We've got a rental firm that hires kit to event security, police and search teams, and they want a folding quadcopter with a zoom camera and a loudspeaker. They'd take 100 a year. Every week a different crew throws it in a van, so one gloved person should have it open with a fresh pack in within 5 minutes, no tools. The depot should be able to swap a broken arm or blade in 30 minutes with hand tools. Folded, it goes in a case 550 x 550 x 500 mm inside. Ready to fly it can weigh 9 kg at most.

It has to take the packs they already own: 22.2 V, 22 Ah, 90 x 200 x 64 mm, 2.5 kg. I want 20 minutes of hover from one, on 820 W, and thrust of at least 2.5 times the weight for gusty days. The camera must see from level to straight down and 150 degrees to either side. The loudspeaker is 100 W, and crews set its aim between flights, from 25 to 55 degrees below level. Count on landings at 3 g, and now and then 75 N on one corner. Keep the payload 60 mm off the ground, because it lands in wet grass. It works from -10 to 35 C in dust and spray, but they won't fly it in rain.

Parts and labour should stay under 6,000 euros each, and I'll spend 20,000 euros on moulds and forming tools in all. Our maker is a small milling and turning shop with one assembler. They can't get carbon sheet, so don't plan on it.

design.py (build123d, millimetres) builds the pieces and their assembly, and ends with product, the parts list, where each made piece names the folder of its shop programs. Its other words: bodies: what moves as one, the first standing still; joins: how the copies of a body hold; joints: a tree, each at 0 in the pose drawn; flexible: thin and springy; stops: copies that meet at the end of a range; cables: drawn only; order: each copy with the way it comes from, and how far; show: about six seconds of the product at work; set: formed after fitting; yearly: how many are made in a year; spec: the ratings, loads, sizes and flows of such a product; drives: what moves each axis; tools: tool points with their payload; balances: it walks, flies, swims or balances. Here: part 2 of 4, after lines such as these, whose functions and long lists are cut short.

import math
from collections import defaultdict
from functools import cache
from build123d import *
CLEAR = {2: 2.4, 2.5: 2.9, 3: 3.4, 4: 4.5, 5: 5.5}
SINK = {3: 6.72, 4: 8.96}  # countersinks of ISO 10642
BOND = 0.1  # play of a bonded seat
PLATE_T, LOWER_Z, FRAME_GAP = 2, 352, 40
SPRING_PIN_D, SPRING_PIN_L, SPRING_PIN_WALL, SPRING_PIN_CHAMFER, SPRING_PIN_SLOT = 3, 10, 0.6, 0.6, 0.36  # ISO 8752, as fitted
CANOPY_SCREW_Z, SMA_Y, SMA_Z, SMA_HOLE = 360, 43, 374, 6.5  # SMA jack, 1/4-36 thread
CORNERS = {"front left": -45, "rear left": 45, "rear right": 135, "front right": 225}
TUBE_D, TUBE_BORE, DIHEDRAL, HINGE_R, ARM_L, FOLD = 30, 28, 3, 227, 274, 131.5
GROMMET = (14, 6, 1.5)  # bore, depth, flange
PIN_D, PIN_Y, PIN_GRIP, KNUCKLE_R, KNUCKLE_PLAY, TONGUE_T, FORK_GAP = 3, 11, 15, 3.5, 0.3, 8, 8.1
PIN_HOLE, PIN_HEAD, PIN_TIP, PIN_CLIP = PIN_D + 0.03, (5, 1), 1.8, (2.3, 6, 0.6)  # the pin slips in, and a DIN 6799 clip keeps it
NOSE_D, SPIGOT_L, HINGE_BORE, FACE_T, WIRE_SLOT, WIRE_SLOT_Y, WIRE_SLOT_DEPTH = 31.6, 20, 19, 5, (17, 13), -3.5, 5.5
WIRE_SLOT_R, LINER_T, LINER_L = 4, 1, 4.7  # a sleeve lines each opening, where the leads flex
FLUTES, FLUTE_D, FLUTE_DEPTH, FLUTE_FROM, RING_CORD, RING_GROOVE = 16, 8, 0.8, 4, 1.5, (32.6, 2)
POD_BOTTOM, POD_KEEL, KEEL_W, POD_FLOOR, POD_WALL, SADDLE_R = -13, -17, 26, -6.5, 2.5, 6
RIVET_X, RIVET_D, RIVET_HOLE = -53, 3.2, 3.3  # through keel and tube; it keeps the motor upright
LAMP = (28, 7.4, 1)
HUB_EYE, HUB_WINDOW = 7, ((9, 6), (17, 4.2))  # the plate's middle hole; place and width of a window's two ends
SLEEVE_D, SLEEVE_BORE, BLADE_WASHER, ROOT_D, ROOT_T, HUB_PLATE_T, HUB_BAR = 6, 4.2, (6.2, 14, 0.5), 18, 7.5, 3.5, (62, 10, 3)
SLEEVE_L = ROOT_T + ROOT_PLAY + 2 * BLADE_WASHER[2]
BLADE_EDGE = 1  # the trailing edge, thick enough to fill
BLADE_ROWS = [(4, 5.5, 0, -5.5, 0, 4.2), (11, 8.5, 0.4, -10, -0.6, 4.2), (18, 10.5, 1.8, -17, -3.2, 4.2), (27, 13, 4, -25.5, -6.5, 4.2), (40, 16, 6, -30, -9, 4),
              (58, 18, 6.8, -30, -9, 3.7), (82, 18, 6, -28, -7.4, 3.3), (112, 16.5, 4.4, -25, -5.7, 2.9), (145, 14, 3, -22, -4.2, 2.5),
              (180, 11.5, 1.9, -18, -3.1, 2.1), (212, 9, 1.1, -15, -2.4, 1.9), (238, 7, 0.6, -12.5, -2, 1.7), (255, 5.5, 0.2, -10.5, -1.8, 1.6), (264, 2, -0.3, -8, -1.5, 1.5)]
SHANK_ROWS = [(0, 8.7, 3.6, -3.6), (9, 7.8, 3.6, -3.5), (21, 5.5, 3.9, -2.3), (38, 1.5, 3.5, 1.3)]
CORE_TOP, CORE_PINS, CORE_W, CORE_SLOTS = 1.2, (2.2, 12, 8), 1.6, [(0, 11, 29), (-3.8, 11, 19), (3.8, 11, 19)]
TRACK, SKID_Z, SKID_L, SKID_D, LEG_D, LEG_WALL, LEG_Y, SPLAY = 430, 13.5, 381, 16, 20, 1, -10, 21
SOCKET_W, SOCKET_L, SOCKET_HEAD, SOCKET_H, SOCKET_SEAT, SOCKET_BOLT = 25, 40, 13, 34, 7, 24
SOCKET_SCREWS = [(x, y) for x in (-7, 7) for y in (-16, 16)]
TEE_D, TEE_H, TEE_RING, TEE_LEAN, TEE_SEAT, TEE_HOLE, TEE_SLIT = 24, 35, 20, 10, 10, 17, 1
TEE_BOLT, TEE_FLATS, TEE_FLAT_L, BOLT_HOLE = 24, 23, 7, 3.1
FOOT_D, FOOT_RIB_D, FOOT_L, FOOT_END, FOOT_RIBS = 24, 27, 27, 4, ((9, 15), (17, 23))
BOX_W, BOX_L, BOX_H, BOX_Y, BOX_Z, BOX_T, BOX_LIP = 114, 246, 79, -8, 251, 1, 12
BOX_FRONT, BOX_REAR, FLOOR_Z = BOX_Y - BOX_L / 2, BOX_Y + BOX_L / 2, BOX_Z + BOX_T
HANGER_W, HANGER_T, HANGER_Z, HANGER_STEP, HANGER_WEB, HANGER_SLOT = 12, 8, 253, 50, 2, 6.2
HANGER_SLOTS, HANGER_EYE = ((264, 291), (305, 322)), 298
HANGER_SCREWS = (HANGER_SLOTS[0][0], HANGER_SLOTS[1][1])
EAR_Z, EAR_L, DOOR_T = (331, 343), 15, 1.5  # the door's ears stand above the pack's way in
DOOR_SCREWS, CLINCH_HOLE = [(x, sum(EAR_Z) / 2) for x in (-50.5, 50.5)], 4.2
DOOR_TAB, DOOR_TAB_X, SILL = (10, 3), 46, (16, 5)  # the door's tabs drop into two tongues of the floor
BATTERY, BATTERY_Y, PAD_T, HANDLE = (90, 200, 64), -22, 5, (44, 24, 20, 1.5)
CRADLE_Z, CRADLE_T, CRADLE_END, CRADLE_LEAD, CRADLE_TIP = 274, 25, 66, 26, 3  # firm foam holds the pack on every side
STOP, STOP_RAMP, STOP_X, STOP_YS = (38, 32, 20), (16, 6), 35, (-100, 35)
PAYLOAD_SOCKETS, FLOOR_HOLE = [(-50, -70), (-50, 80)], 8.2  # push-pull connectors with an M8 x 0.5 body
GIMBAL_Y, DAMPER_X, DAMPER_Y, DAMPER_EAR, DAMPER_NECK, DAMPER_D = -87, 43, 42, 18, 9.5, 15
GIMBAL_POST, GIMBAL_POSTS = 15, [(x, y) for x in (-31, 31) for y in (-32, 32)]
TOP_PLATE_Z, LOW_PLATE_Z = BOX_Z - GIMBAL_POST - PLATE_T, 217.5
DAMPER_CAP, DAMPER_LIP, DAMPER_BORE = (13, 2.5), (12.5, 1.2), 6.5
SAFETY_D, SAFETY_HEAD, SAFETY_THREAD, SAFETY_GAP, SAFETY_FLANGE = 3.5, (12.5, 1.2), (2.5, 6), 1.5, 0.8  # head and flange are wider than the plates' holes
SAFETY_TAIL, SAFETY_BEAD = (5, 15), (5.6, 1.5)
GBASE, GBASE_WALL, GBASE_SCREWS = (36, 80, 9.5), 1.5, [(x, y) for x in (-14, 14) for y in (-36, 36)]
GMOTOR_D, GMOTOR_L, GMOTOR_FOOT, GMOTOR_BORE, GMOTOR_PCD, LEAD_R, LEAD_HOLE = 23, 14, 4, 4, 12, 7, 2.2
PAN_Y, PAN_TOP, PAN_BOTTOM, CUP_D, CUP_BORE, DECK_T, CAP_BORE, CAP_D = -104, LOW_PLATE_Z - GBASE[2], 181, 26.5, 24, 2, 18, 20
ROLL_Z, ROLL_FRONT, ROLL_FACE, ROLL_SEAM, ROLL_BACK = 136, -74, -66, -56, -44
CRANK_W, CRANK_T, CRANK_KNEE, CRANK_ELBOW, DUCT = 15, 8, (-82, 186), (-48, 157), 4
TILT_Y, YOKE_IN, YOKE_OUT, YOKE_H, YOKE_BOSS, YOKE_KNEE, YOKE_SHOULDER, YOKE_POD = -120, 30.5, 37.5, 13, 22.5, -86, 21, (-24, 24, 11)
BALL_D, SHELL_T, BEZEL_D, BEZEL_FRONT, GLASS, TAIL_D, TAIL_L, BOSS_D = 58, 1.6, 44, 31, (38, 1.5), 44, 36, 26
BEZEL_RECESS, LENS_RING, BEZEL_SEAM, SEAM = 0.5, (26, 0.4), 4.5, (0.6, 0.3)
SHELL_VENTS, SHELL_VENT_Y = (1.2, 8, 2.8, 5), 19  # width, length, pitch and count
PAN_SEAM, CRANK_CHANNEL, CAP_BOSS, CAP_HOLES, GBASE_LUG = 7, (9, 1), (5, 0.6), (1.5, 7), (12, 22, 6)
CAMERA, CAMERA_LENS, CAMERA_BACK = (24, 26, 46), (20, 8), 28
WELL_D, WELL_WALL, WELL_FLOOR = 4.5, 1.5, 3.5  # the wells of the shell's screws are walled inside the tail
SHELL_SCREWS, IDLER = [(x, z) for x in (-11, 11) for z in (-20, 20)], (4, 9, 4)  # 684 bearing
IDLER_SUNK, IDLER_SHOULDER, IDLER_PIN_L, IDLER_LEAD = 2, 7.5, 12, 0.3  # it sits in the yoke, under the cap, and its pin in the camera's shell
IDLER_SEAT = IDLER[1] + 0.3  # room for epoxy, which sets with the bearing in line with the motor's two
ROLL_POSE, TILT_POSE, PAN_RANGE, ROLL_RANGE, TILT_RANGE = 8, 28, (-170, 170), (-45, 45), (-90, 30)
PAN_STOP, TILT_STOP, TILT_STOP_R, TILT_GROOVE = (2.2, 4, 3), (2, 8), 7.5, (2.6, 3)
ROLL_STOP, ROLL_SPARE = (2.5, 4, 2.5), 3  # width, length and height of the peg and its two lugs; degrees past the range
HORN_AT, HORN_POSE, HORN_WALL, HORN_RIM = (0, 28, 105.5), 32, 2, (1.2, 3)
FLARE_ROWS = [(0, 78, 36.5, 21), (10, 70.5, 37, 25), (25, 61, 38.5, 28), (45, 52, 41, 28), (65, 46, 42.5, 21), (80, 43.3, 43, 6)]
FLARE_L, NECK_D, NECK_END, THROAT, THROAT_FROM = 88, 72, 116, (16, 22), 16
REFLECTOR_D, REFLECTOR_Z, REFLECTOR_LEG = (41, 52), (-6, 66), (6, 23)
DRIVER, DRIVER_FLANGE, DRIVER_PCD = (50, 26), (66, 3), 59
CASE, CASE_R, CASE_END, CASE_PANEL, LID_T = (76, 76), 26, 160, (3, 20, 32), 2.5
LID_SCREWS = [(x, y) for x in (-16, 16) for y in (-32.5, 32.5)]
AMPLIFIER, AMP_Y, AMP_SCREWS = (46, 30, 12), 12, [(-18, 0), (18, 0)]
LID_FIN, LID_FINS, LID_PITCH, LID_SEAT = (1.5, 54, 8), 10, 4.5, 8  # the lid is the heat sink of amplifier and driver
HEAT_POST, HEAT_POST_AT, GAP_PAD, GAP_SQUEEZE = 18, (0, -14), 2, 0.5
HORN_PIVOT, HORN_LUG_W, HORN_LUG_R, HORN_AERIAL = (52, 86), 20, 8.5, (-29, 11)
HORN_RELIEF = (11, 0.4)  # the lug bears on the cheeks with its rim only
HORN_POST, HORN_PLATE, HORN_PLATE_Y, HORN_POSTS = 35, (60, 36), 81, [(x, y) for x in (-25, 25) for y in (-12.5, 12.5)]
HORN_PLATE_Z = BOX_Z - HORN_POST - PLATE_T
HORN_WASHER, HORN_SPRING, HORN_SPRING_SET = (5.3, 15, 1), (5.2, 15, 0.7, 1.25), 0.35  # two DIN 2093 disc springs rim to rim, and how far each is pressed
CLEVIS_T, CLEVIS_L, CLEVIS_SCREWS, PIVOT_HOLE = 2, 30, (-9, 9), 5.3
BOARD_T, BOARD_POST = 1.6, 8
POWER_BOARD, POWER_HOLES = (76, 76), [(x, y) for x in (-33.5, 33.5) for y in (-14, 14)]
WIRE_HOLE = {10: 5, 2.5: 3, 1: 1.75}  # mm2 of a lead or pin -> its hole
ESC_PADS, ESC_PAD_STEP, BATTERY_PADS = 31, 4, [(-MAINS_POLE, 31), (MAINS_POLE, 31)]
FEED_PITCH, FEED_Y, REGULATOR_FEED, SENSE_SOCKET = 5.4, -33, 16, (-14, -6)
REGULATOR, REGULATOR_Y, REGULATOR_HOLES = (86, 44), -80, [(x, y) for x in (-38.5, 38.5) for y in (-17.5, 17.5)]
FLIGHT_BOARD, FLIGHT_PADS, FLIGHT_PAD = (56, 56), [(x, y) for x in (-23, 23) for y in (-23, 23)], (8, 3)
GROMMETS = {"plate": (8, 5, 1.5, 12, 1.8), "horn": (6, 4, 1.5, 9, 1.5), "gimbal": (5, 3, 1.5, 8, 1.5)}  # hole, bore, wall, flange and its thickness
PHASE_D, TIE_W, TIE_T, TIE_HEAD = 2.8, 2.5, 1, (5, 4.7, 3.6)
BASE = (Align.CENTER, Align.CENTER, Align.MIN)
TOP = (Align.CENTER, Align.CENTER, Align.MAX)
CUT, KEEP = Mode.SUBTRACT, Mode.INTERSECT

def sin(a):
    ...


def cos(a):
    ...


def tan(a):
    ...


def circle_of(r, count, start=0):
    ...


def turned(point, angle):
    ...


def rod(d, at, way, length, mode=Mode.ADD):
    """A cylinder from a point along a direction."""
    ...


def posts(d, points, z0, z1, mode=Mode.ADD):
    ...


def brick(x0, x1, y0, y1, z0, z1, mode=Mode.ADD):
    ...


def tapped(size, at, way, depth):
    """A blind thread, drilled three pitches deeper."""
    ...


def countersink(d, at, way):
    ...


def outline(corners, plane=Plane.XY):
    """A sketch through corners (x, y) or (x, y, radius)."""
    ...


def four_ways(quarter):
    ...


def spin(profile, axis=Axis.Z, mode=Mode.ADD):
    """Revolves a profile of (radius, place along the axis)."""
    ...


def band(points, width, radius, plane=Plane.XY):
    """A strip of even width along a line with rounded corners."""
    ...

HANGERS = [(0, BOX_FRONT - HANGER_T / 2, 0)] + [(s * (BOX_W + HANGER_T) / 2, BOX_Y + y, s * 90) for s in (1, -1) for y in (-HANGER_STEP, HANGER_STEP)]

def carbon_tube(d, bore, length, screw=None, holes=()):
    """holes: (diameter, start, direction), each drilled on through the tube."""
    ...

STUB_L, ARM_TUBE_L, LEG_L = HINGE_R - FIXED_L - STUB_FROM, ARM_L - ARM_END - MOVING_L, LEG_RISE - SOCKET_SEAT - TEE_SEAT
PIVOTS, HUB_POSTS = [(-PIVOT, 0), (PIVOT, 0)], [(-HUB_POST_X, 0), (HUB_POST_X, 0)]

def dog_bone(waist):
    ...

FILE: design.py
def make_hub_plate():
    (x0, wide), (x1, narrow) = HUB_WINDOW
    lean = math.degrees(math.asin((wide - narrow) / 2 / (x1 - x0)))
    flank = [(x + d / 2 * sin(lean), d / 2 * cos(lean)) for x, d in HUB_WINDOW]
    with BuildPart() as plate:
        with BuildSketch():
            add(dog_bone(11))
            Circle(HUB_EYE / 2, mode=CUT)
            for side in (1, -1):
                add(outline([(side * x, y) for x, y in flank] + [(side * x, -y) for x, y in flank[::-1]]), mode=CUT)
                for x, d in HUB_WINDOW:
                    with Locations((side * x, 0)):
                        Circle(d / 2, mode=CUT)
        extrude(amount=HUB_PLATE_T)
        posts(CLEAR[4], PIVOTS, 0, HUB_PLATE_T, CUT)
        for x, y in PIVOTS:
            countersink(SINK[4], (x, y, HUB_PLATE_T), (0, 0, -1))
    return plate.part


def make_hub_bar():
    with BuildPart() as bar:
        with BuildSketch():
            RectangleRounded(*HUB_BAR[:2], 3.5)
            with Locations(HUB_POSTS):
                Circle(CLEAR[3] / 2, mode=CUT)
        extrude(amount=HUB_BAR[2])
    return bar.part


def make_blade_sleeve():
    with BuildPart() as sleeve:
        posts(SLEEVE_D - 0.05, [(0, 0)], 0, SLEEVE_L)
        posts(SLEEVE_BORE, [(0, 0)], 0, SLEEVE_L, CUT)
    return sleeve.part


def blade_skin(row, side, hand):
    """The upper (side 1) or lower (-1) curve of a section, from the leading to the trailing edge."""
    x, lead_y, lead_z, trail_y, trail_z, thick = row
    camber = 0.04 * (lead_y - trail_y) * min((x - BLADE_ROWS[0][0]) / 30, 1)
    edge = max(0.4, BLADE_EDGE / thick)
    shape = ((0, 0), (0.03, max(0.5, edge)), (0.12, 0.87), (0.3, 1), (0.55, 0.9), (0.8, 0.4 + 0.55 * edge), (0.96, edge), (1, 0))
    return Edge.make_spline([Vector(x, hand * (lead_y + (trail_y - lead_y) * u), lead_z + (trail_z - lead_z) * u + 4 * camber * u * (1 - u) + side * t * thick / 2)
                             for u, t in shape], parameters=[0, 0.07, 0.18, 0.36, 0.58, 0.79, 0.94, 1])


def shank_section(x, half, top, under):
    corners = [(1, 0), (0.85, 0.7), (0.45, 0.97), (0, 1), (-0.45, 0.97), (-0.85, 0.7)]
    return Wire([Edge.make_spline([Vector(x, s * u * half, (top + under) / 2 + s * v * (top - under) / 2) for s in (1, -1) for u, v in corners], periodic=True,
                                  parameters=list(range(2 * len(corners) + 1)))])


def blade_cores():
    d, circle, count = CORE_PINS
    with BuildPart() as cores:
        with BuildSketch(Plane.XY.offset(CORE_TOP)):
            with PolarLocations(circle / 2, count):
                Circle(d / 2)
            for y, x0, x1 in CORE_SLOTS:
                with Locations(((x0 + x1) / 2, y)):
                    SlotCenterToCenter(x1 - x0, CORE_W)
        extrude(amount=-ROOT_T, taper=-1)
    return cores.part


def blade(hand):
    with BuildPart() as part:
        add(Solid.make_loft([Wire([blade_skin(row, 1, hand), blade_skin(row, -1, hand)]) for row in BLADE_ROWS]))
        add(Solid.make_loft([shank_section(*row) for row in SHANK_ROWS]))
        spin([(0, -ROOT_T / 2), (ROOT_D / 2 - 0.1, -ROOT_T / 2), (ROOT_D / 2, 0), (ROOT_D / 2 - 0.1, ROOT_T / 2), (0, ROOT_T / 2)])
        posts(SLEEVE_D + 0.2, [(0, 0)], -ROOT_T, ROOT_T, CUT)
        add(blade_cores(), mode=CUT)
    return part.part


def make_blade_ccw():
    return blade(1)


def make_blade_cw():
    return blade(-1)


# ---------------------------------------------------------------- landing gear

def socket_top():
    return Plane(Location((0, 0, 0), (0, SPLAY, 0)))


def make_leg_socket():
    """The leg runs along -z; the slanted top bears on the lower plate."""
    with BuildPart() as socket:
        with BuildSketch(Plane.XY.offset(-SOCKET_HEAD)):
            RectangleRounded(SOCKET_W, SOCKET_L, 4)
        extrude(amount=2 * SOCKET_HEAD)
        with BuildSketch(Plane.XY.offset(-SOCKET_H)):
            RectangleRounded(SOCKET_W, SOCKET_W, 9)
        extrude(amount=SOCKET_H - SOCKET_HEAD)
        split(bisect_by=socket_top(), keep=Keep.BOTTOM)
        posts(LEG_D + BOND, [(0, 0)], -SOCKET_H, -SOCKET_SEAT, CUT)
        posts(LEG_D - 4, [(0, 0)], -SOCKET_H, SOCKET_HEAD, CUT)
        rod(BOLT_HOLE, (0, -SOCKET_L, -SOCKET_BOLT), (0, 1, 0), 2 * SOCKET_L, CUT)
        for point in SOCKET_SCREWS:
            tapped(3, socket_top().from_local_coords(point), -socket_top().z_dir, 7)
    return socket.part


def make_leg():
    return carbon_tube(LEG_D, LEG_D - 2 * LEG_WALL, LEG_L, holes=[(BOLT_HOLE, (SOCKET_BOLT - SOCKET_SEAT, -LEG_D, 0), (0, 1, 0)),
                                                                 (BOLT_HOLE, (LEG_L + TEE_SEAT - TEE_BOLT, 0, -LEG_D), (0, 0, 1))])


def make_skid():
    return carbon_tube(SKID_D, SKID_D - 2 * LEG_WALL, SKID_L)


def make_tee():
    """Slit down to the skid, so that the cross bolt pinches the leg."""
    x, z = turned((TEE_RING / 2, 0), -TEE_LEAN)
    top = x + (TEE_H - z) * tan(TEE_LEAN)
    with BuildPart() as tee:
        posts(TEE_D, [(0, 0)], -TEE_RING / 2, TEE_H)
        with BuildSketch(Plane.XZ):
            Circle(TEE_RING / 2)
            add(outline([(-x, z), (x, z), (top, TEE_H), (-top, TEE_H)]))
            with Locations([(s * (TEE_FLATS / 2 + 5), TEE_BOLT) for s in (1, -1)]):
                RectangleRounded(10, TEE_FLAT_L + 8.4, 4.2, mode=CUT)
        extrude(amount=TEE_D, both=True, mode=KEEP)
        posts(LEG_D + BOND / 2, [(0, 0)], TEE_SEAT, TEE_H, CUT)
        posts(TEE_HOLE, [(0, 0)], TEE_SEAT / 2, TEE_H, CUT)
        with Locations((0, 0, TEE_H - 0.5)):
            Cone((LEG_D + BOND / 2) / 2, (LEG_D + BOND / 2) / 2 + 0.5, 0.5, align=BASE, mode=CUT)
        rod(SKID_D + BOND, (0, -TEE_H, 0), (0, 1, 0), 2 * TEE_H, CUT)
        brick(-TEE_SLIT / 2, TEE_SLIT / 2, -TEE_D, TEE_D, 0, TEE_H, CUT)
        rod(BOLT_HOLE, (-TEE_D, 0, TEE_BOLT), (1, 0, 0), 2 * TEE_D, CUT)
    return tee.part


def foot_outside():
    ribs = [p for z0, z1 in FOOT_RIBS for p in ((FOOT_D / 2, z0), (FOOT_RIB_D / 2, z0 + 0.6, 0.8), (FOOT_RIB_D / 2, z1 - 0.6, 0.8), (FOOT_D / 2, z1))]
    return [(0, 0), (FOOT_D / 2, 0, 2), *ribs, (FOOT_D / 2 - 1, FOOT_L)]


def make_foot():
    with BuildPart() as foot:
        spin([*foot_outside(), (SKID_D / 2 + 0.5, FOOT_L), (SKID_D / 2 - 0.15, FOOT_L - 1), (SKID_D / 2 - 0.15, FOOT_END), (0, FOOT_END)])
    return foot.part


# ---------------------------------------------------------------- battery box

GIMBAL_HOLES = [(x, GIMBAL_Y + y) for x, y in GIMBAL_POSTS]
HORN_HOLES = [(x, HORN_PLATE_Y + y) for x, y in HORN_POSTS]
SILL_SLOT, BOX_RELIEF, BOX_CORNER = (DOOR_TAB[0] + 0.4, DOOR_T + 0.3), 2 * BOX_T + 0.3, 0.5


def bent(corners, t, plane):
    """The section of a sheet bent at a radius of its thickness; corners lie on its middle line."""
    return band(corners, t, 1.5 * t, plane)


def make_battery_box():
    """Floor, two sides with an ear for the door, and a front wall."""
    x, top, t = BOX_W / 2 - BOX_T / 2, BOX_Z + BOX_H, BOX_T
    with BuildPart() as box:
        start, stop = BOX_FRONT + BOX_RELIEF, BOX_REAR - BOX_RELIEF
        extrude(bent([(-x, top), (-x, BOX_Z + t / 2), (x, BOX_Z + t / 2), (x, top)], t, Plane.XZ.offset(-start)), BOX_REAR - start, dir=(0, 1, 0))
        extrude(bent([(start, BOX_Z + t / 2), (BOX_FRONT + t / 2, BOX_Z + t / 2), (BOX_FRONT + t / 2, top)], t, Plane.YZ), BOX_W / 2 - BOX_RELIEF, both=True)
        brick(-BOX_W / 2, BOX_W / 2, BOX_FRONT, BOX_FRONT + t, BOX_Z + BOX_RELIEF + t, top)
        for side in (1, -1):
            brick(side * BOX_W / 2, side * (BOX_W / 2 - t), BOX_FRONT + t + BOX_CORNER, start, BOX_Z + BOX_RELIEF + t, top)
            brick(side * BOX_W / 2, side * (BOX_W / 2 - t), BOX_REAR - EAR_L, stop, top, EAR_Z[1])
            lip = [(side * x, stop), (side * x, BOX_REAR - t / 2), (side * (BOX_W / 2 - BOX_LIP), BOX_REAR - t / 2)]
            extrude(bent(lip, t, Plane.XY.offset(EAR_Z[0])), EAR_Z[1] - EAR_Z[0], dir=(0, 0, 1))
            for (w, l), mode in ((SILL, Mode.ADD), (SILL_SLOT, CUT)):
                brick(side * DOOR_TAB_X - w / 2, side * DOOR_TAB_X + w / 2, BOX_REAR, BOX_REAR + l, BOX_Z, FLOOR_Z, mode)
        posts(CLEAR[3], GIMBAL_HOLES + HORN_HOLES, BOX_Z, FLOOR_Z, CUT)
        posts(FLOOR_HOLE, PAYLOAD_SOCKETS, BOX_Z, FLOOR_Z, CUT)
        for at, way in clinch_places():
            rod(CLINCH_HOLE, at, way, t, CUT)
    return box.part


def clinch_places():
    """Each press nut's place on the inside of a wall, and the way out through it."""
    nuts = [((x + sin(a) * -(HANGER_T / 2 + BOX_T), y + cos(a) * (HANGER_T / 2 + BOX_T), z), (sin(a), -cos(a), 0)) for x, y, a in HANGERS for z in HANGER_SCREWS]
    return nuts + [((x, BOX_REAR - BOX_T, z), (0, 1, 0)) for x, z in DOOR_SCREWS]


def make_battery_door():
    """Its lower edge stands on the box's floor."""
    height = EAR_Z[1] - FLOOR_Z
    with BuildPart() as door:
        with BuildSketch():
            RectangleRounded(BOX_W, height, 2, align=(Align.CENTER, Align.MIN))
            with Locations((-DOOR_TAB_X, 0), (DOOR_TAB_X, 0)):
                RectangleRounded(DOOR_TAB[0], 2 * DOOR_TAB[1], 1.5)
            with Locations((0, height)):
                RectangleRounded(BOX_W - 2 * EAR_L, 2 * (EAR_Z[1] - BOX_Z - BOX_H), 5, mode=CUT)
            with Locations([(x, z - FLOOR_Z) for x, z in DOOR_SCREWS]):
                Circle(CLEAR[3] / 2, mode=CUT)
            with Locations((0, BOX_H / 2)), GridLocations(12, 0, 4, 1):
                SlotOverall(56, 7, rotation=90, mode=CUT)
        extrude(amount=DOOR_T)
    return door.part


def make_hanger():
    """Stands along z with its slotted face toward -y; its screws bear on the slots' outer ends, so that the box can't slip."""
    with BuildPart() as hanger:
        brick(-HANGER_W / 2, HANGER_W / 2, -HANGER_T / 2, HANGER_T / 2, HANGER_Z, LOWER_Z)
        for width, depth in ((HANGER_SLOT, HANGER_T - HANGER_WEB), (CLEAR[3], HANGER_T)):
            with BuildSketch(Plane.XZ.offset(HANGER_T / 2)):
                for z0, z1 in HANGER_SLOTS:
                    with Locations((0, (z0 + z1) / 2)):
                        SlotCenterToCenter(z1 - z0, width, rotation=90)
            extrude(amount=-depth, mode=CUT)
        rod(3, (0, -HANGER_T / 2, HANGER_EYE), (0, 1, 0), HANGER_T, CUT)
        tapped(3, (0, 0, LOWER_Z), (0, 0, -1), 8)
    return hanger.part


def make_battery_pad():
    with BuildPart() as pad:
        with BuildSketch():
            RectangleRounded(BATTERY[0] - 6, BATTERY[1] - 2, 5)
            with Locations([(x, y - BATTERY_Y) for x, y in GIMBAL_HOLES + HORN_HOLES]):
                Circle(4, mode=CUT)
        extrude(amount=PAD_T)
    return pad.part


def make_battery_cradle():
    """Lines the front wall and both sides between the hangers' screws; its tapered ends lead the pack in."""
    wall, side, front = BOX_W / 2 - BOX_T, BATTERY[0] / 2, BATTERY_Y - BATTERY[1] / 2
    half = [(wall, BOX_FRONT + BOX_T), (wall, CRADLE_END), (wall - CRADLE_TIP, CRADLE_END), (side, CRADLE_END - CRADLE_LEAD), (side, front)]
    with BuildPart() as cradle:
        with BuildSketch():
            add(outline(half + [(-x, y) for x, y in half[::-1]]))
            with Locations((-side, PAYLOAD_SOCKETS[0][1])):  # the gimbal's cable passes
                RectangleRounded(2 * (wall - side - CRADLE_TIP), 14, 3, mode=CUT)
        extrude(amount=CRADLE_T)
    return cradle.part


def make_battery_stop():
    """Two under the lower plate hold the pack down, two on the door hold it forward; each is squeezed by a millimetre."""
    (length, height, t), (run, rise) = STOP, STOP_RAMP
    with BuildPart() as stop:
        extrude(outline([(0, 0), (0, -height), (length - run, -height), (length, rise - height), (length, 0)]), t, dir=(0, 0, 1))
    return stop.part


# ---------------------------------------------------------------- gimbal

DAMPERS = [(x, y) for x in (-DAMPER_X, DAMPER_X) for y in (-DAMPER_Y, DAMPER_Y)]
GMOTOR_HOLES = circle_of(GMOTOR_PCD / 2, 4, 45)
GIMBAL_ENTRY, TILT_STOP_AT = (GBASE[2] + GBASE_WALL) / 2, turned((TILT_STOP_R, 0), -sum(TILT_RANGE) / 2)
DAMPER_TOP = TOP_PLATE_Z - LOW_PLATE_Z + PLATE_T + DAMPER_CAP[1]


def damper_plate(quarter, holes, d, windows):
    with BuildPart() as plate:
        with BuildSketch():
            add(outline(four_ways(quarter)))
            with Locations(DAMPERS):
                Circle(DAMPER_NECK / 2, mode=CUT)
            with Locations(holes):
                Circle(d / 2, mode=CUT)
            for y, w, h in windows:
                with Locations((0, y)):
                    RectangleRounded(w, h, 3, mode=CUT)
        extrude(amount=PLATE_T)
    return plate.part


def ear(inner, waist):
    x, y = DAMPER_X + DAMPER_EAR / 2, DAMPER_Y + DAMPER_EAR / 2
    return [(inner, -DAMPER_Y - 1, 4), (inner + 7, -y + 1, 3), (x, -y, 4), (x, DAMPER_EAR - y - 1, 4), (waist, DAMPER_EAR - y + 12, 6)]


def make_damper_top_plate():
    return damper_plate(ear(12, 37), GIMBAL_POSTS, CLEAR[3], [(-27, 22, 9), (27, 22, 9), (0, 44, 28)])


def make_damper_low_plate():
    return damper_plate(ear(18, 24), GBASE_SCREWS, 2.4, [])


def make_damper():
    r, cap, (lip, t), gap = DAMPER_NECK / 2, DAMPER_CAP[0] / 2, DAMPER_LIP, TOP_PLATE_Z - LOW_PLATE_Z
    with BuildPart() as damper:
        with BuildSketch(Plane.XZ):
            with BuildLine():
                Polyline((r + 1, PLATE_T), (r, PLATE_T), (r, 0), (lip / 2, 0), (lip / 2 - 0.5, -t), (DAMPER_BORE / 2, -t), (DAMPER_BORE / 2, DAMPER_TOP),
                         (cap, DAMPER_TOP), (cap, gap + PLATE_T), (r, gap + PLATE_T), (r, gap), (r + 1, gap))
                ThreePointArc((r + 1, gap), (DAMPER_D / 2, (gap + PLATE_T) / 2), (r + 1, PLATE_T))
            make_face()
        revolve()
        spin([(0, PLATE_T + 1), (r - 0.5, PLATE_T + 2), (DAMPER_D / 2 - 1.5, (gap + PLATE_T) / 2), (r - 0.5, gap - 2), (0, gap - 1)], mode=CUT)
    return damper.part


SAFETY_SHOULDER, SAFETY_SEAT = -DAMPER_LIP[1] - SAFETY_GAP, (DAMPER_BORE + 0.3, TOP_PLATE_Z - LOW_PLATE_Z)
SAFETY_TIP, SAFETY_RELIEF = SAFETY_SHOULDER - SAFETY_THREAD[1], (1.9, 1.5)


def make_safety_pin():
    """Seated in the ball's upper neck, and free by 1.5 mm all round in the lower one."""
    with BuildPart() as pin:
        posts(SAFETY_HEAD[0], [(0, 0)], DAMPER_TOP, DAMPER_TOP + SAFETY_HEAD[1])
        posts(SAFETY_SEAT[0], [(0, 0)], SAFETY_SEAT[1], DAMPER_TOP)
        posts(SAFETY_D, [(0, 0)], SAFETY_SHOULDER, SAFETY_SEAT[1])
        posts(SAFETY_RELIEF[0], [(0, 0)], SAFETY_SHOULDER - SAFETY_RELIEF[1], SAFETY_SHOULDER)
        posts(SAFETY_THREAD[0], [(0, 0)], SAFETY_TIP, SAFETY_SHOULDER - SAFETY_RELIEF[1])
        chamfer(pin.edges().sort_by(Axis.Z)[0], 0.3)
    return pin.part


def make_safety_nut():
    """Its flange catches the low plate if a ball lets go; the beaded tail is its grip."""
    with BuildPart() as nut:
        posts(SAFETY_HEAD[0], [(0, 0)], SAFETY_SHOULDER - SAFETY_FLANGE, SAFETY_SHOULDER)
        posts(SAFETY_TAIL[0], [(0, 0)], -SAFETY_TAIL[1], SAFETY_SHOULDER)
        posts(SAFETY_BEAD[0], [(0, 0)], -SAFETY_TAIL[1], SAFETY_BEAD[1] - SAFETY_TAIL[1])
        chamfer(nut.edges().sort_by(Axis.Z)[0], 0.5)
        tapped(SAFETY_THREAD[0], (0, 0, SAFETY_SHOULDER), (0, 0, -1), SAFETY_THREAD[1] + 1)
    return nut.part

def make_gimbal_base():
    w, l, h = GBASE
    with BuildPart() as base:
        with BuildSketch():
            RectangleRounded(w, l, 2)
        extrude(amount=h)
        brick(-6, 6, -l / 2 - 5, -l / 2 + 1, h - 4, h - 2)
        brick(9, w / 2 - 2, -l / 2 - 2, -l / 2 + 1, h - 2, h)
        posts(GBASE_LUG[0], [(w / 2, GBASE_LUG[1])], h - GBASE_LUG[2], h)
        brick(GBASE_WALL - w / 2, w / 2 - GBASE_WALL, GBASE_WALL - l / 2, l / 2 - GBASE_WALL, GBASE_WALL, h, CUT)
        posts(6, GBASE_SCREWS, 0.5, h)
        posts(1.8, GBASE_SCREWS, 2, h, CUT)
        posts(CLEAR[2], [(x, PAN_Y - GIMBAL_Y + y) for x, y in GMOTOR_HOLES], 0, h, CUT)
        posts(GMOTOR_BORE + 1, [(0, PAN_Y - GIMBAL_Y)], 0, h, CUT)
        posts(LEAD_HOLE, [(LEAD_R, PAN_Y - GIMBAL_Y)], 0, h, CUT)
        rod(GROMMETS["gimbal"][0], (-w / 2, PAYLOAD_SOCKETS[0][1] - GIMBAL_Y, GIMBAL_ENTRY), (1, 0, 0), GBASE_WALL + 0.1, CUT)
        peg = PAN_Y - GIMBAL_Y + CUP_D / 2 + 0.4
        brick(-PAN_STOP[0] / 2, PAN_STOP[0] / 2, peg, peg + PAN_STOP[1], -PAN_STOP[2], 0)
    return base.part


def motor_cup(face, way, deep, room):
    """Cuts a motor's pocket on one side of a deck and, on the other, the room for its screws and the wire."""
    plane = Plane(face, z_dir=way)
    if deep:
        rod(CUP_BORE, face, way, deep, CUT)
    rod(CAP_BORE, plane.from_local_coords((0, 0, -DECK_T)), -plane.z_dir, room, CUT)
    rod(GMOTOR_BORE + 1, face, -plane.z_dir, DECK_T, CUT)
    for point in GMOTOR_HOLES:
        rod(CLEAR[2], plane.from_local_coords(point), -plane.z_dir, DECK_T, CUT)


def seam(d, at, axis):
    """A fine groove round a body of revolution."""
    width, depth = SEAM
    spin([(d / 2 - depth, at), (d / 2 + 1, at), (d / 2 + 1, at + width), (d / 2 - depth, at + width)], axis, CUT)


def make_pan_arm():
    """About the pan axis; z as in the aircraft."""
    knee, elbow = (CRANK_KNEE[0] - PAN_Y, CRANK_KNEE[1]), (CRANK_ELBOW[0] - PAN_Y, CRANK_ELBOW[1])
    path = [(6, knee[1]), knee, elbow, (elbow[0], ROLL_Z + 6)]
    (w, l, h), face, rim = ROLL_STOP, ROLL_SEAM - PAN_Y + 0.5, ROLL_Z - CUP_D / 2
    with BuildPart() as arm:
        posts(CUP_D, [(0, 0)], PAN_BOTTOM - 0.5, PAN_TOP - 0.5)
        seam(CUP_D, PAN_BOTTOM + PAN_SEAM, Axis.Z)
        brick(-PAN_STOP[0] / 2, PAN_STOP[0] / 2, 1 - CUP_D / 2, -CUP_D / 2 - PAN_STOP[1] / 2, PAN_TOP - 0.5 - 2 * PAN_STOP[2], PAN_TOP - 0.5)
        extrude(band(path, CRANK_T, 6, Plane.YZ), CRANK_W / 2, both=True)
        inner = [(elbow[0] + (knee[0] - elbow[0]) / 3, elbow[1] + (knee[1] - elbow[1]) / 3), elbow, path[-1]]
        with BuildSketch(Plane.YZ):  # the channel in the arm's front
            add(band(inner, CRANK_T + 1, 6))
            add(band(path, CRANK_T - 2 * CRANK_CHANNEL[1], 6), mode=CUT)
            add(outline([(0, ROLL_Z), path[-1], elbow, knee, path[0]]), mode=KEEP)
        extrude(amount=CRANK_CHANNEL[0] / 2, both=True, mode=CUT)
        rod(CUP_D, (0, face, ROLL_Z), (0, 1, 0), ROLL_BACK - ROLL_SEAM)
        brick(-w / 2, w / 2, face, face + l, rim + 1, rim - h - 0.5)
        brick(-w / 2, w / 2, face - l, face, rim - 0.5, rim - h - 0.5)
        extrude(band(path, DUCT, 6, Plane.YZ), DUCT / 2, both=True, mode=CUT)
        motor_cup((0, 0, PAN_TOP - GMOTOR_L), (0, 0, 1), GMOTOR_L, PAN_TOP - PAN_BOTTOM)
        motor_cup((0, ROLL_FACE + GMOTOR_L - PAN_Y, ROLL_Z), (0, -1, 0), GMOTOR_L, 10)
        rod(LEAD_HOLE, (0, ROLL_FACE + GMOTOR_L - PAN_Y, ROLL_Z + LEAD_R), (0, 1, 0), DECK_T, CUT)
    return arm.part


YOKE_MID, IDLER_X = (YOKE_IN + YOKE_OUT) / 2, YOKE_OUT - IDLER_SUNK


def make_yoke():
    """About the point where the roll and tilt axes cross."""
    knee, front, face = YOKE_KNEE - TILT_Y, ROLL_FRONT - TILT_Y, ROLL_FACE - TILT_Y
    paths = [[(s * YOKE_MID, 6), (s * YOKE_MID, knee), (s * YOKE_SHOULDER, front + 4), (s * 6, front + 4)] for s in (1, -1)]
    with BuildPart() as yoke:
        rod(CUP_D, (0, front, 0), (0, 1, 0), ROLL_SEAM - ROLL_FRONT)
        for side, path in zip((1, -1), paths):
            extrude(band(path, YOKE_OUT - YOKE_IN - 0.4, 6), YOKE_H / 2, both=True)
            rod(YOKE_BOSS, (side * YOKE_IN, 0, 0), (side, 0, 0), YOKE_OUT - YOKE_IN)
        rod(YOKE_POD[1], (YOKE_POD[0], front + 0.3, 1), (0, 1, 0), YOKE_POD[2])  # balances a part of the tilt motor
        w, l, h = ROLL_STOP
        for side in (1, -1):
            angle = side * (ROLL_RANGE[1] + ROLL_SPARE + math.degrees(w / (CUP_D / 2 + 0.5)))
            with Locations(Rot(0, angle, 0) * Pos(0, ROLL_SEAM - TILT_Y - l / 2, 1 - CUP_D / 2)):
                Box(w, l, h + 1.5, align=TOP)
        extrude(band(paths[0], DUCT, 6), DUCT / 2, both=True, mode=CUT)
        motor_cup((0, face, 0), (0, 1, 0), GMOTOR_L, face - front)
        rod(GMOTOR_D - 3, (YOKE_IN - 0.5, 0, 0), (1, 0, 0), 1)
        motor_cup((YOKE_IN - 0.5, 0, 0), (-1, 0, 0), 0, 10)
        rod(CAP_BORE, (-YOKE_OUT, 0, 0), (1, 0, 0), IDLER_SUNK, CUT)
        rod(IDLER_SEAT, (-IDLER_X, 0, 0), (1, 0, 0), IDLER[2], CUT)
        countersink(IDLER_SEAT + 2 * IDLER_LEAD, (-IDLER_X, 0, 0), (1, 0, 0))
        rod(IDLER_SHOULDER, (-YOKE_OUT, 0, 0), (1, 0, 0), YOKE_OUT - YOKE_IN, CUT)
        rod(TILT_STOP[0] + BOND, (-YOKE_OUT, *TILT_STOP_AT), (1, 0, 0), YOKE_OUT - YOKE_IN, CUT)
    return yoke.part


CAP_PROFILE = [((CAP_BORE - BOND) / 2 - 0.3, -1.2), ((CAP_BORE - BOND) / 2, -0.9), ((CAP_BORE - BOND) / 2, 0), (CAP_D / 2, 0), (CAP_D / 2, 0.5), (CAP_D / 2 - 0.5, 1)]


CAP_DOME = [(CAP_D / 2 - 0.5, 1), (CAP_BOSS[0] / 2 + 0.5, 1.4), (CAP_BOSS[0] / 2 - 0.5, 1.4 + CAP_BOSS[1])]


def make_joint_cap():
    with BuildPart() as cap:
        spin([(0, -1.2), *CAP_PROFILE, (0, 1)])
        posts(CAP_HOLES[0], circle_of(CAP_HOLES[1] / 2, 4, 45), -1.2, 1, CUT)
    return cap.part


def make_tilt_cap():
    with BuildPart() as cap:
        spin([(0, -1.2), *CAP_PROFILE[:-1], *CAP_DOME, (0, CAP_DOME[-1][1])])
    return cap.part


def camera_body(wall):
    """The ball with its bezel and tail, about the tilt axis; the lens looks along -y."""
    r, bezel, tail = BALL_D / 2 - wall, BEZEL_D / 2 - wall, TAIL_D / 2 - wall
    front, back = -math.sqrt(r * r - (bezel + 1.5) ** 2), math.sqrt(r * r - (tail + 3) ** 2)
    with BuildPart() as body:
        with BuildSketch():
            with BuildLine():
                Polyline((bezel + 1.5, front), (bezel, front - 3), (bezel, 1 + wall - BEZEL_FRONT), (bezel - 1, 2 * wall - BEZEL_FRONT if wall else -BEZEL_FRONT),
                         (0, 2 * wall - BEZEL_FRONT), (0, TAIL_L - wall), (tail - 6, TAIL_L - wall), (tail - 1, TAIL_L - wall - 4), (tail + 3, back))
                ThreePointArc((tail + 3, back), (r, 0), (bezel + 1.5, front))
            make_face()
        revolve(axis=Axis.Y)
    return body.part


BOSS_X = YOKE_IN - 0.5
TILT_FOOT, IDLER_GRIP = BOSS_X - GMOTOR_L, BOSS_X - IDLER_X + IDLER_PIN_L
CAMERA_SCREWS = [(-7, 0), (7, 0)]


@cache
def camera_shell():
    with BuildPart() as shell:
        add(camera_body(0))
        add(camera_body(SHELL_T), mode=CUT)
        rod(BOSS_D, (TILT_FOOT + 4, 0, 0), (1, 0, 0), GMOTOR_L - 4)
        rod(BOSS_D, (-BOSS_X, 0, 0), (1, 0, 0), IDLER_GRIP)
        for x, z in SHELL_SCREWS:
            rod(6, (x, -7.5, z), (0, 1, 0), 7.5 + 14)
            rod(5, (x, -14, z * 0.98), (0, 1, 0), 8)
        rod(CUP_BORE, (TILT_FOOT, 0, 0), (1, 0, 0), BALL_D, CUT)
        rod(IDLER[0] + BOND, (-BOSS_X, 0, 0), (1, 0, 0), IDLER_GRIP, CUT)
        countersink(IDLER[0] + BOND + 2 * IDLER_LEAD, (-BOSS_X, 0, 0), (1, 0, 0))
    return shell.part


def make_camera_front():
    with BuildPart() as shell:
        add(camera_shell())
        split(bisect_by=Plane.XZ, keep=Keep.TOP)
        seam(BEZEL_D, BEZEL_SEAM - BEZEL_FRONT, Axis.Y)
        rod(GLASS[0] + 2 * BOND, (0, -BEZEL_FRONT, 0), (0, 1, 0), GLASS[1] + BEZEL_RECESS, CUT)
        rod(LENS_RING[0], (0, -BEZEL_FRONT, 0), (0, 1, 0), GLASS[1] + BEZEL_RECESS + LENS_RING[1], CUT)
        rod(CAMERA_LENS[0] + 2, (0, -BEZEL_FRONT, 0), (0, 1, 0), 8, CUT)
        for x, z in SHELL_SCREWS:
            rod(1.8, (x, 0, z), (0, -1, 0), 7, CUT)
    return shell.part


def make_camera_rear():
    with BuildPart() as shell:
        add(camera_shell())
        split(bisect_by=Plane.XZ, keep=Keep.BOTTOM)
        # The web that carries the tilt motor, and the pad for the camera module
        web = extrude(outline([(-8, -8, 3), (1, -12), (1, -BALL_D), (12, -BALL_D), (12, BALL_D), (1, BALL_D), (1, 12), (-8, 8, 3)], Plane.YZ.offset(TILT_FOOT - DECK_T)),
                      DECK_T, dir=(1, 0, 0), mode=Mode.PRIVATE)
        add(web & camera_body(SHELL_T / 2))
        brick(-11, 11, CAMERA_BACK, TAIL_L - 1, -4, 4)
        for x, z in CAMERA_SCREWS:
            rod(CLEAR[2], (x, CAMERA_BACK, z), (0, 1, 0), 10, CUT)
            rod(4.4, (x, CAMERA_BACK + 3, z), (0, 1, 0), 10, CUT)
        for y, z in GMOTOR_HOLES[1:3]:
            rod(CLEAR[2], (TILT_FOOT, y, z), (-1, 0, 0), DECK_T, CUT)
        rod(GMOTOR_BORE + 1, (TILT_FOOT, 0, 0), (-1, 0, 0), DECK_T, CUT)
        rod(LEAD_HOLE, (TILT_FOOT, LEAD_R, 0), (-1, 0, 0), DECK_T, CUT)
        with BuildSketch(Plane.XY.offset(BALL_D / 2)):
            with Locations((0, SHELL_VENT_Y)), GridLocations(SHELL_VENTS[2], 0, SHELL_VENTS[3], 1):
                SlotOverall(SHELL_VENTS[1], SHELL_VENTS[0], rotation=90)
        extrude(amount=-BALL_D / 4, mode=CUT)
        swing = TILT_RANGE[1] - TILT_RANGE[0] + 4
        with BuildSketch(Plane.YZ.offset(-BOSS_X)):
            with BuildLine(mode=Mode.PRIVATE) as path:
                CenterArc((0, 0), TILT_STOP_R, -swing / 2, swing)
            SlotArc(path.wire(), TILT_GROOVE[0])
        extrude(amount=TILT_GROOVE[1], mode=CUT)
        with BuildSketch(Plane.XZ), Locations(SHELL_SCREWS):
            Circle(WELL_D / 2 + WELL_WALL)
        add(extrude(amount=-TAIL_L, mode=Mode.PRIVATE) & camera_body(SHELL_T / 2))
        for x, z in SHELL_SCREWS:
            rod(CLEAR[2], (x, 0, z), (0, 1, 0), 4, CUT)
            rod(WELL_D, (x, WELL_FLOOR, z), (0, 1, 0), BALL_D, CUT)
    return shell.part


# ---------------------------------------------------------------- horn

DRIVER_HOLES, REFLECTOR_HOLES = circle_of(DRIVER_PCD / 2, 4, 45), circle_of(REFLECTOR_LEG[1], 3, 90)


def flare_section(z, a, b, c):
    with BuildLine(Plane.XY.offset(z)) as section:
        ThreePointArc((a, c), (0, b), (-a, c))
        Line((-a, c), (-a, -c))
        ThreePointArc((-a, -c), (0, -b), (a, -c))
        Line((a, -c), (a, c))
    return section.wire()


def make_horn_flare():
    floor, r = FLARE_ROWS[-1][0], FLARE_ROWS[-1][2]
    with BuildPart() as flare:
        add(Solid.make_loft([flare_section(*row) for row in FLARE_ROWS]))
        z, a, b, c = FLARE_ROWS[0]
        extrude(Face(flare_section(-HORN_RIM[1], a + HORN_RIM[0], b + HORN_RIM[0], c + HORN_RIM[0] / 2)), HORN_RIM[1], dir=(0, 0, 1))
        room = [(z, a - HORN_WALL * (1.3 if z < 30 else 1.1), b - HORN_WALL, c - HORN_WALL * 0.7) for z, a, b, c in FLARE_ROWS]
        add(Solid.make_loft([flare_section(*row) for row in room]), mode=CUT)
        extrude(Face(flare_section(*room[0])), HORN_RIM[1], dir=(0, 0, -1), mode=CUT)
        spin([(0, floor), (r - 0.2, floor), (r - 0.7, FLARE_L - 3.5), (NECK_D / 2 + 1.5, FLARE_L), (0, FLARE_L)])
        spin([(0, THROAT_FROM), (THROAT[1] / 2 + HORN_WALL, THROAT_FROM), (THROAT[0] / 2 + HORN_WALL, floor), (0, floor)])
        spin([(0, THROAT_FROM), (THROAT[1] / 2, THROAT_FROM), (THROAT[0] / 2, FLARE_L), (0, FLARE_L)], mode=CUT)
        y, z = HORN_PIVOT
        extrude(outline([(r - 1.5, z - 26), (y + HORN_LUG_R, z - HORN_LUG_R, HORN_LUG_R - 0.5), (y + HORN_LUG_R, z + HORN_LUG_R, HORN_LUG_R - 0.5),
                         (y - HORN_LUG_R, z + HORN_LUG_R), (r - 4, FLARE_L - 1), (r - 4, floor + 1), (r - 1.5, floor + 1)], Plane.YZ), HORN_LUG_W / 2, both=True)
        rod(PIVOT_HOLE, (-HORN_LUG_W, y, z), (1, 0, 0), 2 * HORN_LUG_W, CUT)
        for side in (1, -1):
            rod(HORN_RELIEF[0], (side * HORN_LUG_W / 2, y, z), (-side, 0, 0), HORN_RELIEF[1], CUT)
        posts(2.3, DRIVER_HOLES, floor, FLARE_L, CUT)
        posts(CLEAR[2], REFLECTOR_HOLES, floor, FLARE_L, CUT)
        posts(5, REFLECTOR_HOLES, floor + 3, FLARE_L, CUT)
    return flare.part


def make_reflector():
    """A cup over the throat, which turns the sound back toward the flare."""
    (r0, r1), (z0, z1), t = (d / 2 for d in REFLECTOR_D), REFLECTOR_Z, HORN_WALL
    with BuildPart() as cup:
        spin([(0, z0 + 1), (r0 - 5, z0 + 1), (r0 - 4, z0), (r0, z0, 2), (r1, z1), (r1 - t, z1), (r0 - t, z0 + 1 + t), (6, z0 + 1 + t), (0, z0 + 10)])
        posts(REFLECTOR_LEG[0], REFLECTOR_HOLES, z1 - 14, FLARE_ROWS[-1][0])
        posts(1.8, REFLECTOR_HOLES, FLARE_ROWS[-1][0] - 8, FLARE_ROWS[-1][0], CUT)
    return cup.part


CASE_LIP = FLARE_L + DRIVER_FLANGE[1]
HORN_GLAND, HORN_GLAND_X = (0, NECK_END + 18), CASE[0] / 2 + CASE_PANEL[0]
HORN_VENTS = (2, 20, 5, 5)  # width, length, pitch and count, on the side that faces down
NECK_VENTS, NECK_VENT_ARC = (2.5, 14, 7), (-60, 60)  # width, length and count of the inlets beside the driver; where they start and their spread
CASE_SEAM, PANEL_SEAMS = 5, (8, 12)  # from the lid


def make_horn_case():
    with BuildPart() as case:
        posts(NECK_D, [(0, 0)], FLARE_L + 0.2, NECK_END + 1)
        with BuildSketch(Plane.XY.offset(NECK_END)):
            RectangleRounded(CASE[0], CASE[1], CASE_R)
        extrude(amount=CASE_END - NECK_END)
        with BuildSketch(Plane.XY.offset(CASE_END - CASE_SEAM)):
            RectangleRounded(CASE[0] + 2, CASE[1] + 2, CASE_R)
            RectangleRounded(CASE[0] - 2 * SEAM[1], CASE[1] - 2 * SEAM[1], CASE_R - SEAM[1], mode=CUT)
        extrude(amount=SEAM[0], mode=CUT)
        corners = [(u * (CASE[0] / 2 - CASE_R + CASE_R * cos(45)), v * (CASE[1] / 2 - CASE_R + CASE_R * sin(45))) for u in (1, -1) for v in (1, -1)]
        posts(SEAM[0], corners, NECK_END, CASE_END - CASE_SEAM + SEAM[0] / 2, CUT)
        t, h, l = CASE_PANEL
        for side in (1, -1):
            brick(side * (CASE[0] / 2 - 1), side * (CASE[0] / 2 + t), -h / 2, h / 2, CASE_END - l - 3, CASE_END - 3)
            brick(side * (CASE[0] / 2 - 1), side * (CASE[0] / 2 + t + 1.5), h / 2 - 2, h / 2 + 1, CASE_END - l - 4, CASE_END - 2)
            for z in PANEL_SEAMS:
                brick(side * (CASE[0] / 2 + t - SEAM[1]), side * (CASE[0] / 2 + t), -h / 2, h / 2 - 2, CASE_END - z, CASE_END - z + SEAM[0], CUT)
        with BuildSketch(Plane.XY.offset(NECK_END + HORN_WALL)):
            RectangleRounded(CASE[0] - 2 * HORN_WALL, CASE[1] - 2 * HORN_WALL, CASE_R - HORN_WALL)
        extrude(amount=CASE_END - NECK_END, mode=CUT)
        posts(NECK_D - 2 * HORN_WALL, [(0, 0)], CASE_LIP + 2.5, NECK_END + HORN_WALL, CUT)
        posts(DRIVER[0] + 1, [(0, 0)], FLARE_L, NECK_END, CUT)
        posts(DRIVER_FLANGE[0] + 0.5, [(0, 0)], FLARE_L, CASE_LIP, CUT)
        posts(CLEAR[3], DRIVER_HOLES, FLARE_L, CASE_LIP + 2.5, CUT)
        posts(9, LID_SCREWS, CASE_END - 14, CASE_END)
        posts(2.3, LID_SCREWS, CASE_END - 10, CASE_END, CUT)
        hole, _, wall, flange, _ = GROMMETS["horn"]
        rod(hole, (HORN_GLAND_X, *HORN_GLAND), (-1, 0, 0), 8, CUT)
        rod(flange + 7, (HORN_GLAND_X - wall, *HORN_GLAND), (-1, 0, 0), 6, CUT)
        with BuildSketch(Plane.XZ.offset(CASE[1] / 2)):
            with Locations((0, (NECK_END + CASE_END) / 2 - 4)), GridLocations(HORN_VENTS[2], 0, HORN_VENTS[3], 1):
                SlotOverall(HORN_VENTS[1], HORN_VENTS[0], rotation=90)
        extrude(amount=-HORN_WALL, mode=CUT)
        with Locations((0, 0, NECK_END - NECK_VENTS[1] / 2 - 3)), PolarLocations(NECK_D / 2, NECK_VENTS[2], *NECK_VENT_ARC):
            Box(3 * HORN_WALL, *NECK_VENTS[:2], mode=CUT)
    return case.part


SINK_SCREWS = [(x, AMP_Y + y) for x, y in AMP_SCREWS] + [HEAT_POST_AT]
HEAT_POST_L = CASE_END - FLARE_L - DRIVER[1] - GAP_PAD + GAP_SQUEEZE


def make_horn_lid():
    with BuildPart() as lid:
        with BuildSketch():
            RectangleRounded(CASE[0], CASE[1], CASE_R)
        extrude(amount=LID_T)
        chamfer(lid.edges().group_by(Axis.Z)[-1], 1)
        with Locations((0, 0, LID_T)), GridLocations(LID_PITCH, 0, LID_FINS, 1):
            Box(*LID_FIN, align=BASE)
        posts(LID_SEAT, SINK_SCREWS, LID_T, LID_T + LID_FIN[2], CUT)
        posts(CLEAR[3], LID_SCREWS + SINK_SCREWS, 0, LID_T, CUT)
        posts(SMA_HOLE, [HORN_AERIAL], 0, LID_T, CUT)
    return lid.part


def make_heat_post():
    """Leads the heat of the driver's magnet to the lid."""
    with BuildPart() as post:
        posts(HEAT_POST, [(0, 0)], -HEAT_POST_L, 0)
        tapped(3, (0, 0, 0), (0, 0, -1), 8)
    return post.part


HORN_AXIS = Vector(HORN_AT) + Vector(0, cos(HORN_POSE), sin(HORN_POSE)) * HORN_PIVOT[1] + Vector(0, -sin(HORN_POSE), cos(HORN_POSE)) * HORN_PIVOT[0]
CLEVIS_HOLES = [(0, y) for y in CLEVIS_SCREWS]
CLEVIS_DROP = HORN_PLATE_Z - HORN_AXIS.Z


def make_horn_plate():
    with BuildPart() as plate:
        with BuildSketch():
            RectangleRounded(*HORN_PLATE, 5)
            with Locations(HORN_POSTS + CLEVIS_HOLES):
                Circle(CLEAR[3] / 2, mode=CUT)
            with Locations((-16, 0), (16, 0)):
                RectangleRounded(12, 18, 5, mode=CUT)
        extrude(amount=PLATE_T)
    return plate.part


def clevis_cheek():
    """A cheek's outline as (y, z), from the top of the clevis; its toe stops the horn's way up."""
    y = HORN_AXIS.Y - HORN_PLATE_Y
    return [(-CLEVIS_L / 2, 0), (-CLEVIS_L / 2, -8), (y - 17, -CLEVIS_DROP - 17.5, 2), (y + 7, -CLEVIS_DROP - 6, 6), (CLEVIS_L / 2, -8), (CLEVIS_L / 2, 0)]


def make_horn_clevis():
    x = (HORN_LUG_W + CLEVIS_T) / 2
    with BuildPart() as clevis:
        extrude(bent([(-x, -2 * CLEVIS_DROP), (-x, -CLEVIS_T / 2), (x, -CLEVIS_T / 2), (x, -2 * CLEVIS_DROP)], CLEVIS_T, Plane.XZ), CLEVIS_L, both=True)
        extrude(outline(clevis_cheek(), Plane.YZ), HORN_LUG_W, both=True, mode=KEEP)
        rod(PIVOT_HOLE, (-HORN_LUG_W, HORN_AXIS.Y - HORN_PLATE_Y, -CLEVIS_DROP), (1, 0, 0), 2 * HORN_LUG_W, CUT)
        posts(CLINCH_HOLE, CLEVIS_HOLES, -CLEVIS_T, 0, CUT)
    return clevis.part


# ---------------------------------------------------------------- circuit boards

def board(size, holes, t=BOARD_T, corner=2, leads=()):
    with BuildPart() as part:
        with BuildSketch():
            RectangleRounded(*size, corner)
            if holes:
                with Locations(holes):
                    Circle(1.6, mode=CUT)
            for section, points in leads:
                with Locations(points):
                    Circle(WIRE_HOLE[section] / 2, mode=CUT)
        extrude(amount=t)
    return part.part


def make_power_board():
    arms = [turned((ESC_PADS, y), a) for a in CORNERS.values() for y in (ESC_PAD_STEP, -ESC_PAD_STEP)]
    return board(POWER_BOARD, POWER_HOLES, leads=[(10, BATTERY_PADS), (2.5, arms), (1, [(s * FEED_PITCH / 2, FEED_Y) for s in (1, -1)])])


def make_regulator_board():
    return board(REGULATOR, REGULATOR_HOLES, leads=[(1, [(s * FEED_PITCH / 2, REGULATOR_FEED) for s in (1, -1)])])


def make_flight_board():
    return board(FLIGHT_BOARD, [])


def make_lamp_board():
    return board(LAMP[:2], [], LAMP[2], 0.5)


def make_flight_pad():
    with BuildPart() as pad:
        posts(FLIGHT_PAD[0], [(0, 0)], 0, FLIGHT_PAD[1])
    return pad.part


# ---------------------------------------------------------------- bought parts

def screw(d, length, head, key):
    with BuildPart() as part:
        spin([(0, -length), (d / 2 - 0.12 * d, -length), (d / 2, 0.12 * d - length), *head, (0, head[-1][1])])
        with BuildSketch(Plane.XY.offset(head[-1][1])):
            if key:
                RegularPolygon(key / 2, 6, major_radius=False)
            else:
                Rectangle(d, d / 4)
                Rectangle(d / 4, d)
        extrude(amount=-0.35 * d, mode=CUT)
    return part.part


def make_cap_screw(d, length):  # ISO 4762
    r = {2: 1.9, 3: 2.75}[d]
    return screw(d, length, [(d / 2, 0), (r, 0), (r, 0.9 * d), (0.91 * r, d)], {2: 1.5, 3: 2.5}[d])


def make_button_screw(d, length):  # ISO 7380
    r, k = 0.95 * d, 0.55 * d
    return screw(d, length, [(d / 2, 0), (r, 0), (r, 0.15 * k), (0.9 * r, 0.42 * k), (0.7 * r, 0.76 * k), (0.45 * r, k)], {3: 2, 4: 2.5, 5: 3}[d])


def make_flush_screw(d, length):  # ISO 10642
    return screw(d, length, [(d / 2, -0.62 * d), (1.12 * d, 0)], {3: 2, 4: 2.5}[d])


def make_raised_screw(d, length):
    return screw(d, length, [(d / 2, -0.62 * d), (1.12 * d, 0), (0.8 * d, 0.15 * d), (0.45 * d, 0.25 * d)], 3)


def make_pan_screw(d, length):  # ISO 7045, and tapping screws
    r, k = 0.95 * d, 0.8 * d
    return screw(d, length, [(d / 2, 0), (r, 0), (r, 0.45 * k), (0.85 * r, 0.8 * k), (0.6 * r, k)], 0)


def make_thumb_screw():  # DIN 464, M3 x 6
    with BuildPart() as part:
        spin([(0, -6), (1.5, -6), (1.5, 0), (3, 0), (3, 5), (6, 5), (6, 7.5), (0, 7.5)])
    return part.part


def make_lock_nut(d):  # ISO 10511
    flats, body, height = {3: (5.5, 2.4, 4), 5: (8, 4.7, 6.2)}[d]
    with BuildPart() as nut:
        with BuildSketch():
            RegularPolygon(flats / 2, 6, major_radius=False)
        extrude(amount=body)
        posts(0.94 * flats, [(0, 0)], body, height)
        posts(d, [(0, 0)], 0, height, CUT)
    return nut.part


def make_ring(bore, d, height):
    """Washers, spacers and the rings of bearings."""
    with BuildPart() as ring:
        posts(d, [(0, 0)], 0, height)
        posts(bore, [(0, 0)], 0, height, CUT)
    return ring.part


def make_clinch_nut():
    with BuildPart() as nut:
        spin([(1.5, -0.9), (CLINCH_HOLE / 2, -0.9), (CLINCH_HOLE / 2, 0), (3.15, 0), (3.15, 1.5), (1.5, 1.5)])
    return nut.part


def make_dowel(d, length):  # ISO 2338 and ISO 8734
    with BuildPart() as pin:
        posts(d, [(0, 0)], 0, length)
        chamfer(pin.edges().filter_by(GeomType.CIRCLE), d / 10)
    return pin.part


def make_hinge_pin():
    low = -PIN_GRIP / 2
    with BuildPart() as pin:
        posts(PIN_HEAD[0], [(0, 0)], -low, PIN_HEAD[1] - low)
        posts(PIN_D, [(0, 0)], low - PIN_TIP, -low)
        chamfer(pin.edges().sort_by(Axis.Z)[0], 0.3)
        spin([(r, low - z) for r, z in ((PIN_CLIP[0] / 2, 0.05), (PIN_D, 0.05), (PIN_D, PIN_CLIP[2] + 0.1), (PIN_CLIP[0] / 2, PIN_CLIP[2] + 0.1))], mode=CUT)
    return pin.part


def make_e_clip():  # DIN 6799, open toward +x
    bore, d, t = PIN_CLIP
    with BuildPart() as clip:
        add(make_ring(bore, d, t))
        brick(0, d, -0.42 * bore, 0.42 * bore, 0, t, CUT)
    return clip.part


def make_spring_pin_pin():
    with BuildPart() as pin:
        with Locations((0, 0, -SPRING_PIN_L / 2)):
            Cylinder(SPRING_PIN_D / 2, SPRING_PIN_L)
            chamfer(pin.edges().filter_by(GeomType.CIRCLE), SPRING_PIN_CHAMFER, 0.5 * SPRING_PIN_WALL)
            Cylinder(SPRING_PIN_D / 2 - SPRING_PIN_WALL, SPRING_PIN_L, mode=Mode.SUBTRACT)
        with Locations((0, -SPRING_PIN_D / 2, -SPRING_PIN_L / 2)):
            Box(SPRING_PIN_SLOT, SPRING_PIN_D, SPRING_PIN_L, mode=Mode.SUBTRACT)
    return pin.part


def make_o_ring(bore):
    with BuildPart() as ring:
        Torus((bore + RING_CORD) / 2, RING_CORD / 2)
    return ring.part


def make_disc_spring():  # DIN 2093, unloaded
    bore, d, t, height = HORN_SPRING
    with BuildPart() as spring:
        spin([(d / 2, 0), (d / 2, t), (bore / 2, height), (bore / 2, height - t)])
    return spring.part


def make_blind_rivet():  # as set, with the rest of its mandrel
    r, back = RIVET_D / 2, POD_KEEL + TUBE_BORE / 2 - 0.1
    with BuildPart() as rivet:
        spin([(0, 0.4), (1, 0.4), (1, 1.3), (2.2, 1.05), (3.35, 0.45), (3.35, 0), (r, 0), (r, back), (2.3, back - 0.3), (2.3, back - 1.6), (r, back - 3.2), (1, back - 4), (0, back - 4)])
    return rivet.part


def make_wall_grommet(place):
    """The wall's outer face lies on z = 0."""
    hole, bore, t, flange, f = GROMMETS[place]
    with BuildPart() as grommet:
        spin([(bore / 2, f, 0.2 * f), (flange / 2, f, 0.4 * f), (flange / 2, 0), (hole / 2, 0), (hole / 2, -t), (flange / 2, -t), (flange / 2, -t - f, 0.4 * f), (bore / 2, -t - f, 0.2 * f)])
    return grommet.part


def make_cable_tie(place):
    """Drawn tight round a cable along y, behind its grommet."""
    r = GROMMETS[place][1] / 2
    with BuildPart() as tie:
        with Locations((-r - TIE_T / 2, 0, -r - TIE_HEAD[2] / 2)):
            Box(*TIE_HEAD)
            fillet(tie.edges().filter_by(Axis.Z), TIE_HEAD[0] / 5)
            fillet(tie.faces().sort_by(Axis.Z)[0].edges(), TIE_T / 3)
            Box(TIE_T * 2, TIE_W + 0.6, TIE_HEAD[2], mode=CUT)
            Box(TIE_T, TIE_W, TIE_HEAD[2])
        with BuildSketch(Plane.XZ):
            for size, mode in ((r + TIE_T, Mode.ADD), (r, CUT)):
                Circle(size, mode=mode)
                Rectangle(size, size, align=Align.MAX, mode=mode)
        extrude(amount=TIE_W / 2, both=True)
    return tie.part


def make_hinge_liner():
    """A round sleeve, in the shape that the opening gives it."""
    with BuildPart() as liner:
        with BuildSketch(Plane.YZ), Locations((WIRE_SLOT_Y, 0)):
            for inset, mode in ((BOND / 4, Mode.ADD), (LINER_T, CUT)):
                RectangleRounded(WIRE_SLOT[0] - 2 * inset, WIRE_SLOT[1] - 2 * inset, WIRE_SLOT_R - inset, mode=mode)
        extrude(amount=LINER_L)
    return liner.part


def make_grommet():
    bore, depth, flange = GROMMET
    with BuildPart() as grommet:
        spin([(bore / 2, -flange, 0.7), (TUBE_D / 2 - 0.5, -flange), (TUBE_D / 2 - 0.5, 0), (TUBE_BORE / 2 + 0.15, 0), (TUBE_BORE / 2 + 0.15, depth - 1), (TUBE_BORE / 2 - 0.5, depth),
              (TUBE_BORE / 2 - 2, depth), (TUBE_BORE / 2 - 2, 1), (bore / 2, 1, 0.7)])
    return grommet.part
